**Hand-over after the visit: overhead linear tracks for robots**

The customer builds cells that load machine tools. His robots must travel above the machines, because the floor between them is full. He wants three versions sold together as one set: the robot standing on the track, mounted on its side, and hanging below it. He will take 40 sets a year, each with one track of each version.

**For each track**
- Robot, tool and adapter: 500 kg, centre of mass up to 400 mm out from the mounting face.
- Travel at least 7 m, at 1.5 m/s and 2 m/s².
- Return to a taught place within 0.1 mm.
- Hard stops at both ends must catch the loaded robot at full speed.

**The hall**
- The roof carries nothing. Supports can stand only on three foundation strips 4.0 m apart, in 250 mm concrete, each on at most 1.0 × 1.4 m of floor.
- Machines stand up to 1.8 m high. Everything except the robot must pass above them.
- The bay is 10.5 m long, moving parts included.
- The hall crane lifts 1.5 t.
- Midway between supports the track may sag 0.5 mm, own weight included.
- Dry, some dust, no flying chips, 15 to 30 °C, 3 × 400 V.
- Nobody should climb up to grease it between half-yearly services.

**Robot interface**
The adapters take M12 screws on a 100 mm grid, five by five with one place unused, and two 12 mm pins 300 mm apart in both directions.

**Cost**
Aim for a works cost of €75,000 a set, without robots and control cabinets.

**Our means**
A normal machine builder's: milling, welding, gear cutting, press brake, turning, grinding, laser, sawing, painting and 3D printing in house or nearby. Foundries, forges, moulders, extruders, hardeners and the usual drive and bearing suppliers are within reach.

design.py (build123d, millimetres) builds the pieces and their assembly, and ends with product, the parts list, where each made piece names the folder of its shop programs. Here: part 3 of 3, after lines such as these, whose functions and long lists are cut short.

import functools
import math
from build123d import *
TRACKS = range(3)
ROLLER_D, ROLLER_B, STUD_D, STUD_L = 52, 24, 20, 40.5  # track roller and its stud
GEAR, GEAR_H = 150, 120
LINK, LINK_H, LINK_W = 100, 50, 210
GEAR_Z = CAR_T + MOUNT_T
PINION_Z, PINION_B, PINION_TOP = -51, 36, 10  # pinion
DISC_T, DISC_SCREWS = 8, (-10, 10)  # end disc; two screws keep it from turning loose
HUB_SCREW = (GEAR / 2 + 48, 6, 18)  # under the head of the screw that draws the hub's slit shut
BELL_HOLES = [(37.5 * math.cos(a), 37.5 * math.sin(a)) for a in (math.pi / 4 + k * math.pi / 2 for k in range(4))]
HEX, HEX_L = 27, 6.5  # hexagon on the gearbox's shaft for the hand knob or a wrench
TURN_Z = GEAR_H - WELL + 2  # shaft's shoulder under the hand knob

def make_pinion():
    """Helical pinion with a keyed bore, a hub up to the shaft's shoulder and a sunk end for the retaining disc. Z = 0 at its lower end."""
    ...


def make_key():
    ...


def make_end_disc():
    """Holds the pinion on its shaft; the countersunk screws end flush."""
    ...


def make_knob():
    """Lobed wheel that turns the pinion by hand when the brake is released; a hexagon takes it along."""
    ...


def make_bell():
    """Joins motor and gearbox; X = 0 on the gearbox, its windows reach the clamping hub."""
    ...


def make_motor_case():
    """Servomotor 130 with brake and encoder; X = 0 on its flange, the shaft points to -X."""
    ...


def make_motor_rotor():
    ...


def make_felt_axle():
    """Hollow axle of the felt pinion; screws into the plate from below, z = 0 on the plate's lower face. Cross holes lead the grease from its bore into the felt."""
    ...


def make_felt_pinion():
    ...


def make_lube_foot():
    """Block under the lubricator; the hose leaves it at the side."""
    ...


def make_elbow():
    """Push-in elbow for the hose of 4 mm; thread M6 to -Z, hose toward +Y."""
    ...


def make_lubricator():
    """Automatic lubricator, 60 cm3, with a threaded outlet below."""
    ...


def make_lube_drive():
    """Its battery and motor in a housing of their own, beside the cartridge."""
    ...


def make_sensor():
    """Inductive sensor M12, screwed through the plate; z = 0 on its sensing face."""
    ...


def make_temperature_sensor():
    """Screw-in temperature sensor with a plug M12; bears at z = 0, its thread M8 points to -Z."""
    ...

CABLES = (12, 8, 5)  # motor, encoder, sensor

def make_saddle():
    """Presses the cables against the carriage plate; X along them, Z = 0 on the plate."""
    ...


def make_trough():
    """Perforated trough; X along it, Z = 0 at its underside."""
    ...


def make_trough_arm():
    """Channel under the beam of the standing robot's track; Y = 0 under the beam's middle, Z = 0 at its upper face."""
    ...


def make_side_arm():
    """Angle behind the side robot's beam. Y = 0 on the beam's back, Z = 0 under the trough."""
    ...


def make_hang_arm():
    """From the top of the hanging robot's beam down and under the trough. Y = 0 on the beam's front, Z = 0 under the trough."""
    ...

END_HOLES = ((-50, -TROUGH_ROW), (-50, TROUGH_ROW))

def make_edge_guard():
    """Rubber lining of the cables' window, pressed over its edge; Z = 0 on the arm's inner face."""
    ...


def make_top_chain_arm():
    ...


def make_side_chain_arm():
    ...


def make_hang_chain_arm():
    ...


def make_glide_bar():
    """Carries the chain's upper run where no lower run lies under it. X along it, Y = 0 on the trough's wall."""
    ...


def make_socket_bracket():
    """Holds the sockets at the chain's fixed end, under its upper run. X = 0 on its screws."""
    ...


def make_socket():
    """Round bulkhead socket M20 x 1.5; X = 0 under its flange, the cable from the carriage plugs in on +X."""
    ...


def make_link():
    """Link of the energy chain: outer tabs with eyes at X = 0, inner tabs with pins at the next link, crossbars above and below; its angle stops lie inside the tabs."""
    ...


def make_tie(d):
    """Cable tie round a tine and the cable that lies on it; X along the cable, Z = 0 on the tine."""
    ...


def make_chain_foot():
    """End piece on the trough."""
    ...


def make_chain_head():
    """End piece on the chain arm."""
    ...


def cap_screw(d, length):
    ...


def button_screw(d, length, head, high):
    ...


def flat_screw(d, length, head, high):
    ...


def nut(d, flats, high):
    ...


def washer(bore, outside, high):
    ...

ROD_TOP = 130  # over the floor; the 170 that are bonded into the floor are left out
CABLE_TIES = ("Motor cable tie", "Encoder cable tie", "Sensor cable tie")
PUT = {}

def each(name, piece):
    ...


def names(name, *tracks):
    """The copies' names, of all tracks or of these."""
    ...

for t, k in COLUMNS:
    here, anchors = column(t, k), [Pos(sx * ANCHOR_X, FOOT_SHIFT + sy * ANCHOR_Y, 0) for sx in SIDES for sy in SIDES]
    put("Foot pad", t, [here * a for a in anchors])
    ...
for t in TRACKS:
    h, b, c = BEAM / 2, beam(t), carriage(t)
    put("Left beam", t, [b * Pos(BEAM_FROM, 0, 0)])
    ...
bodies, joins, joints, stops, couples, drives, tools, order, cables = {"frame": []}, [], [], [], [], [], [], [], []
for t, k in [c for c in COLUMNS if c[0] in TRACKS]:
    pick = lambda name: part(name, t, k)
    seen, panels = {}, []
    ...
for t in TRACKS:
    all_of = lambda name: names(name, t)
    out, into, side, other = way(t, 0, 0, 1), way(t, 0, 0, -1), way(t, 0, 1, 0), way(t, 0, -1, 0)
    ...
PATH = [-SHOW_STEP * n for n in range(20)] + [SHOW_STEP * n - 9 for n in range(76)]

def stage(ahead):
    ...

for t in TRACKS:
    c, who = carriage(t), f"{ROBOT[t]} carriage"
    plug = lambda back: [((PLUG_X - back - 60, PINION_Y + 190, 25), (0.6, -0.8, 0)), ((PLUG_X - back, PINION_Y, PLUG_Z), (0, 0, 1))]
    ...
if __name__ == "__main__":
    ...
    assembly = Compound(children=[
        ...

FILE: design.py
        *each("Pinion", make_pinion()),  # Pinion
        *each("Pinion key", make_key()),  # Pinion key
        *each("End disc", make_end_disc()),  # End disc
        *each("Disc screw", flat_screw(6, 25, 13.4, 3.7)),  # Disc screw
        *each("Hand knob", make_knob()),  # Hand knob
        *each("Knob washer", washer(13, 37, 3)),  # Knob washer
        *each("Knob screw", cap_screw(12, 30)),  # Knob screw
        *each("Motor bell", make_bell()),  # Motor bell
        *each("Bell screw", cap_screw(8, 25)),  # Bell screw
        *each("Motor case", make_motor_case()),  # Motor case
        *each("Motor rotor", make_motor_rotor()),  # Motor rotor
        *each("Motor screw", cap_screw(8, 30)),  # Motor screw
        *each("Felt axle", make_felt_axle()),  # Felt axle
        *each("Felt pinion", make_felt_pinion()),  # Felt pinion
        *each("Lubricator foot", make_lube_foot()),  # Lubricator foot
        *each("Foot screw", cap_screw(6, 35)),  # Foot screw
        *each("Lubricator", make_lubricator()),  # Lubricator
        *each("Lubricator drive", make_lube_drive()),  # Lubricator drive
        *each("Hose elbow", make_elbow()),  # Hose elbow
        *each("Reference sensor", make_sensor()),  # Reference sensor
        *each("Sensor nut", nut(12, 18, 6)),  # Sensor nut
        *each("Cable saddle", make_saddle()),  # Cable saddle
        *each("Saddle screw", button_screw(6, 25, 10.5, 3.3)),  # Saddle screw
        *each("Trough", make_trough()),  # Trough
        *each("Trough arm", make_trough_arm()),  # Trough arm
        *each("Arm screw", cap_screw(10, 20)),  # Arm screw
        *each("Trough screw", button_screw(8, 16, 14, 4.4)),  # Trough screw
        *each("Trough nut", nut(8, 13, 6.8)),  # Trough nut
        *each("Glide bar", make_glide_bar()),  # Glide bar
        *each("Glide screw", button_screw(8, 16, 14, 4.4)),  # Glide screw
        *each("Socket bracket", make_socket_bracket()),  # Socket bracket
        *each("Bracket screw", button_screw(8, 16, 14, 4.4)),  # Bracket screw
        *each("Bracket nut", nut(8, 13, 6.8)),  # Bracket nut
        *each("Cable socket", make_socket()),  # Cable socket
        *each("Socket nut", nut(20, 30, 10)),  # Socket nut
        *each("Chain foot", make_chain_foot()),  # Chain foot
        *each("Chain link", make_link()),  # Chain link
        *each("Chain head", make_chain_head()),  # Chain head
        *each("Edge guard", make_edge_guard()),  # Edge guard
        *each("Motor cable tie", make_tie(CABLES[0])),  # Motor cable tie
        *each("Encoder cable tie", make_tie(CABLES[1])),  # Encoder cable tie
        *each("Sensor cable tie", make_tie(CABLES[2])),  # Sensor cable tie
        *each("Earth screw", cap_screw(8, 16)),  # Earth screw
        *each("Trough earth screw", button_screw(8, 16, 14, 4.4)),  # Trough earth screw
        *each("Earth nut", nut(8, 13, 6.8)),  # Earth nut
        *each("Temperature sensor", make_temperature_sensor()),  # Temperature sensor
        *each("Top chain arm", make_top_chain_arm()),  # Top chain arm
        *each("Chain screw", cap_screw(8, 16)),  # Chain screw
        *each("Chain head screw", cap_screw(6, 16)),  # Chain head screw
        *each("Chain arm screw", cap_screw(8, 20)),  # Chain arm screw
        *each("Side trough arm", make_side_arm()),  # Side trough arm
        *each("Long trough screw", button_screw(8, 20, 14, 4.4)),  # Long trough screw
        *each("Side chain arm", make_side_chain_arm()),  # Side chain arm
        *each("Hanging trough arm", make_hang_arm()),  # Hanging trough arm
        *each("Hanging chain arm", make_hang_chain_arm()),  # Hanging chain arm
    ])
    GREY, BLACK, RED = "#d3d6d2 paint", "#28292b paint", "#b4222b paint"
    steel = lambda folder, finish=GREY: {"folder": folder, "material": "mild steel S235", "finish": finish}
    zinc = lambda name: {"bought": name, "finish": "zinc steel"}
    chain = lambda grams, threads=(): {"bought": "energy chain 50 x 210, pitch 100", "material": "PA6-GF30", "finish": "black plastic", "grams": grams, "threads": list(threads)}
    gearbox_part = lambda grams, threads=(): {"bought": "right-angle gearbox 150, ratio 8", "material": "steel C45", "finish": "aluminium", "grams": grams, "threads": list(threads)}
    inside = lambda d, pitch, a, b: {"male": False, "d": d, "pitch": pitch, "from": a, "to": b}
    outside = lambda d, pitch, a, b: {"male": True, "d": d, "pitch": pitch, "from": a, "to": b}
    chain_threads = [inside(8, 1.25, [x, y, -LINK_H / 2], [x, y, 10 - LINK_H / 2]) for x, y in END_HOLES]
    # Thread locker holds the screws on the carriage and on the pinion.
    pieces = {
        "Foot pad": steel("foot_pad", "zinc steel"),
        "Anchor rod": zinc(f"bonded floor anchor M20, {ROD_TOP} over the floor") | {"threads": [outside(20, 2.5, [0, 0, 0], [0, 0, -ROD_TOP])]},
        "Anchor nut": zinc("ISO4032 M20"),
        "Anchor washer": zinc("ISO7089 M20"),
        "Dome nut": zinc("DIN1587 M20"),
        "Base plate": steel("base_plate"),
        "Front panel": steel("front_panel"),
        "Rear panel": steel("rear_panel"),
        "Side panel": steel("side_panel"),
        "Front corner": steel("front_corner"),
        "Rear corner": steel("rear_corner"),
        "Access cover": steel("access_cover"),
        "Cover screw": zinc("ISO7380 M5x10"),
        "Collar": steel("collar"),
        "Column tube": steel("column_tube"),
        "Long column tube": steel("long_column_tube"),
        "Head tube": steel("head_tube"),
        "Side head tube": steel("side_head_tube"),
        "Head flange": steel("head_flange"),
        "Gusset": steel("gusset"),
        "Hanging plate": steel("hanging_plate"),
        "Cheek": steel("cheek"),
        "Head roof": steel("head_roof"),
        "Head back": steel("head_back"),
        "Head ledge": steel("head_ledge"),
        "Beam screw": zinc("ISO4762 M12x35"),
        "Left beam": steel("left_beam"),
        "Right beam": steel("right_beam"),
        "End plate": steel("end_plate"),
        "Guide rail": {"folder": "guide_rail", "material": "steel C45", "finish": "steel"},
        "Rail screw": {"bought": "ISO4762 M8x25", "finish": "blackened steel"},
        "Rack": {"bought": "helical rack, module 4, hardened and ground, 39 x 39 x 1000", "material": "steel C45", "finish": "steel"},
        "Rack pin": {"bought": "ISO2338 8x50", "finish": "steel"},
        "Rack screw": {"bought": "ISO4762 M8x45", "finish": "blackened steel"},
        "Stop block": steel("stop_block", BLACK),
        "Stop screw": {"bought": "ISO4762 M12x65", "finish": "blackened steel"},
        "Buffer": {"bought": "cellular polyurethane buffer 50 x 50 x 90, 500 J, stud M12", "material": "TPU", "finish": "#c8202c plastic", "threads": [outside(12, 1.75, [0, 0, 0], [-14, 0, 0])]},
        "Sensor target": steel("sensor_target", "zinc steel"),
        "Target screw": zinc("ISO4762 M5x25"),
        "Carriage plate": {"folder": "carriage_plate", "material": "aluminium 6061-T6", "finish": RED},
        "Stop lug": steel("stop_lug", BLACK),
        "Lug screw": zinc("ISO4762 M12x50"),
        "Roller block": {"folder": "roller_block", "material": "aluminium 6061-T6", "finish": BLACK},
        "Thick washer": zinc("thick washer DIN 6340 M10"),
        "Block screw": zinc("ISO4762 M10x50"),
        "Roller stud": {"bought": "track roller 52 x 24, stud M20 x 1.5 with hexagon socket", "material": "bearing steel 100Cr6", "finish": "steel", "threads": [outside(20, 1.5, [0, 0, -22], [0, 0, -STUD_L])]},
        "Eccentric stud": {"bought": "track roller 52 x 24, stud M20 x 1.5 with hexagon socket", "material": "bearing steel 100Cr6", "finish": "steel", "threads": [outside(20, 1.5, [0, 0, -22], [0, 0, -STUD_L])]},
        "Roller ring": {"bought": "track roller 52 x 24, stud M20 x 1.5 with hexagon socket", "material": "bearing steel 100Cr6", "finish": "steel"},
        "Nut plate": steel("nut_plate", "zinc steel"),
        "Lock plate": steel("lock_plate", "zinc steel"),
        "Roller nut": {"bought": "ISO4035 M20x1.5", "finish": "blackened steel"},
        "Collar screw": {"bought": "ISO4026 M8x16", "finish": "blackened steel"},
        "Gearbox mount": {"folder": "gearbox_mount", "material": "aluminium 6061-T6", "finish": RED},
        "Jack screw": {"bought": "ISO4026 M8x12", "finish": "blackened steel"},
        "Mount screw": zinc("ISO4762 M10x60"),
        "Gearbox case": gearbox_part(15000, [inside(8, 1.25, [x, y, 0], [x, y, 20]) for x in (-56, 56) for y in (-56, 56)] + [inside(8, 1.25, [GEAR / 2, y, GEAR_H / 2 + z], [GEAR / 2 - 18, y, GEAR_H / 2 + z]) for y, z in BELL_HOLES]),
        "Gearbox screw": zinc("ISO4762 M8x65"),
        "Gearbox output": gearbox_part(3200, [inside(6, 1, [0, y, PINION_Z - GEAR_Z + DISC_T + 1], [0, y, PINION_Z - GEAR_Z + DISC_T + 21]) for y in DISC_SCREWS] + [inside(12, 1.75, [0, 0, TURN_Z + HEX_L], [0, 0, TURN_Z + HEX_L - 30])]),
        "Gearbox input": gearbox_part(1100, [inside(6, 1, [HUB_SCREW[0], -1, HUB_SCREW[2]], [HUB_SCREW[0], -16, HUB_SCREW[2]])]) | {"finish": "blackened steel"},
        "Clamp screw": zinc("ISO4762 M6x16"),
        "Pinion": {"folder": "pinion", "material": "case-hardening steel 16MnCr5", "finish": "steel"},
        "Pinion key": {"bought": "parallel key DIN 6885 A 10 x 8 x 36", "material": "steel C45", "finish": "steel"},
        "End disc": steel("end_disc", "zinc steel"),
        "Disc screw": {"bought": "ISO10642 M6x25", "finish": "blackened steel"},
        "Hand knob": {"folder": "hand_knob", "material": "PA12", "finish": "#d3202e plastic"},
        "Knob washer": zinc("washer ISO 7093 M12"),
        "Knob screw": zinc("ISO4762 M12x30"),
        "Motor bell": {"folder": "motor_bell", "material": "aluminium 6061-T6", "finish": "aluminium"},
        "Bell screw": zinc("ISO4762 M8x25"),
        "Motor case": {"bought": "servomotor 130, 400 V, 9.5 N m, with brake and encoder", "material": "aluminium 6061-T6", "finish": BLACK, "grams": 9500},
        "Motor rotor": {"bought": "servomotor 130, 400 V, 9.5 N m, with brake and encoder", "material": "steel C45", "finish": "steel", "grams": 3400},
        "Motor screw": zinc("ISO4762 M8x30"),
        "Felt axle": {"bought": "felt pinion, module 4, 18 teeth, on its axle", "material": "aluminium 6061-T6", "finish": "aluminium", "threads": [outside(16, 2, [0, 0, 0], [0, 0, 30]), inside(6, 1, [0, 0, 30], [0, 0, 21])]},
        "Felt pinion": {"bought": "felt pinion, module 4, 18 teeth, on its axle", "material": "felt", "finish": "light grey felt"},
        "Lubricator foot": {"folder": "lubricator_foot", "material": "aluminium 6061-T6", "finish": "aluminium"},
        "Foot screw": zinc("ISO4762 M6x35"),
        "Lubricator": {"bought": "automatic lubricator 60 cm3 with battery, M10 x 1", "material": "PC", "finish": "#c9b27a plastic", "grams": 190, "threads": [outside(10, 1, [0, 0, 0], [0, 0, -12])]},
        "Lubricator drive": {"bought": "automatic lubricator 60 cm3 with battery, M10 x 1", "material": "aluminium A380", "finish": "aluminium", "grams": 250},
        "Hose elbow": {"bought": "push-in elbow M6 for 4 mm hose", "material": "brass C360", "finish": "nickel", "threads": [outside(6, 1, [0, 0, 0], [0, 0, -6])]},
        "Reference sensor": {"bought": "inductive sensor M12 x 1, 24 V, range 4 mm", "material": "brass C360", "finish": "nickel", "grams": 45, "threads": [outside(12, 1, [0, 0, 0], [0, 0, 80])]},
        "Sensor nut": zinc("ISO4035 M12x1"),
        "Cable saddle": {"bought": "cable saddle for 12, 8 and 5 mm", "material": "PA6", "finish": "black plastic"},
        "Saddle screw": zinc("ISO7380 M6x25"),
        "Trough": steel("trough", BLACK),
        "Trough arm": steel("trough_arm", BLACK),
        "Side trough arm": steel("side_trough_arm", BLACK),
        "Hanging trough arm": steel("hanging_trough_arm", BLACK),
        "Arm screw": zinc("ISO4762 M10x20"),
        "Trough screw": zinc("ISO7380 M8x16"),
        "Long trough screw": zinc("ISO7380 M8x20"),
        "Trough nut": zinc("ISO4032 M8"),
        "Glide bar": {"folder": "glide_bar", "material": "acetal (POM)", "finish": "black plastic"},
        "Glide screw": zinc("ISO7380 M8x16"),
        "Socket bracket": steel("socket_bracket", BLACK),
        "Bracket screw": zinc("ISO7380 M8x16"),
        "Bracket nut": zinc("ISO4032 M8"),
        "Cable socket": {"bought": "round bulkhead socket M20 x 1.5, 400 V, 16 A", "material": "brass C360", "finish": "nickel", "grams": 60, "threads": [outside(20, 1.5, [0, 0, 0], [-22, 0, 0])]},
        "Socket nut": zinc("ISO4035 M20x1.5"),
        "Chain foot": chain(160, chain_threads),
        "Chain link": chain(220),
        "Chain head": chain(160),
        "Chain screw": zinc("ISO4762 M8x16"),
        "Chain head screw": zinc("ISO4762 M6x16"),
        "Edge guard": {"bought": "rubber edge guard for a window of 50 x 70", "material": "rubber", "finish": "black rubber"},
        **{name: {"bought": "cable tie 4.8", "material": "PA6", "finish": "black plastic", "flexible": True} for name in CABLE_TIES},
        "Earth screw": zinc("ISO4762 M8x16"),
        "Trough earth screw": zinc("ISO7380 M8x16"),
        "Earth nut": zinc("ISO4032 M8"),
        "Temperature sensor": {"bought": "screw-in temperature sensor Pt100, M8, with plug M12", "material": "brass C360", "finish": "nickel", "grams": 40, "threads": [outside(8, 1.25, [0, 0, 0], [0, 0, -12])]},
        "Top chain arm": steel("top_chain_arm", BLACK),
        "Side chain arm": steel("side_chain_arm", BLACK),
        "Hanging chain arm": steel("hanging_chain_arm", BLACK),
        "Chain arm screw": zinc("ISO4762 M8x20"),
    }
    product = {
        "name": "Overhead linear track for robots: standing, side and hanging",
        "yearly": 40,
        "pieces": {name: piece for name, piece in pieces.items() if name in PUT},
        "bodies": bodies,
        "joins": joins,
        "joints": joints,
        "stops": stops,
        "couples": couples,
        "drives": drives,
        "tools": tools,
        "cables": cables,
        "order": order,
        "show": [stage(ahead) for ahead in PATH[1:]],
        "stands": False,
        "mounted": [c for name in ("Foot pad", "Anchor rod") for c in names(name)],
        "carries": [{"on": names("Carriage plate", t), "newtons": 5000} for t in TRACKS],
        "spec": {"grams": 2800000 * len(TRACKS), "volts": 400},  # mass: an estimate from the sections
    }
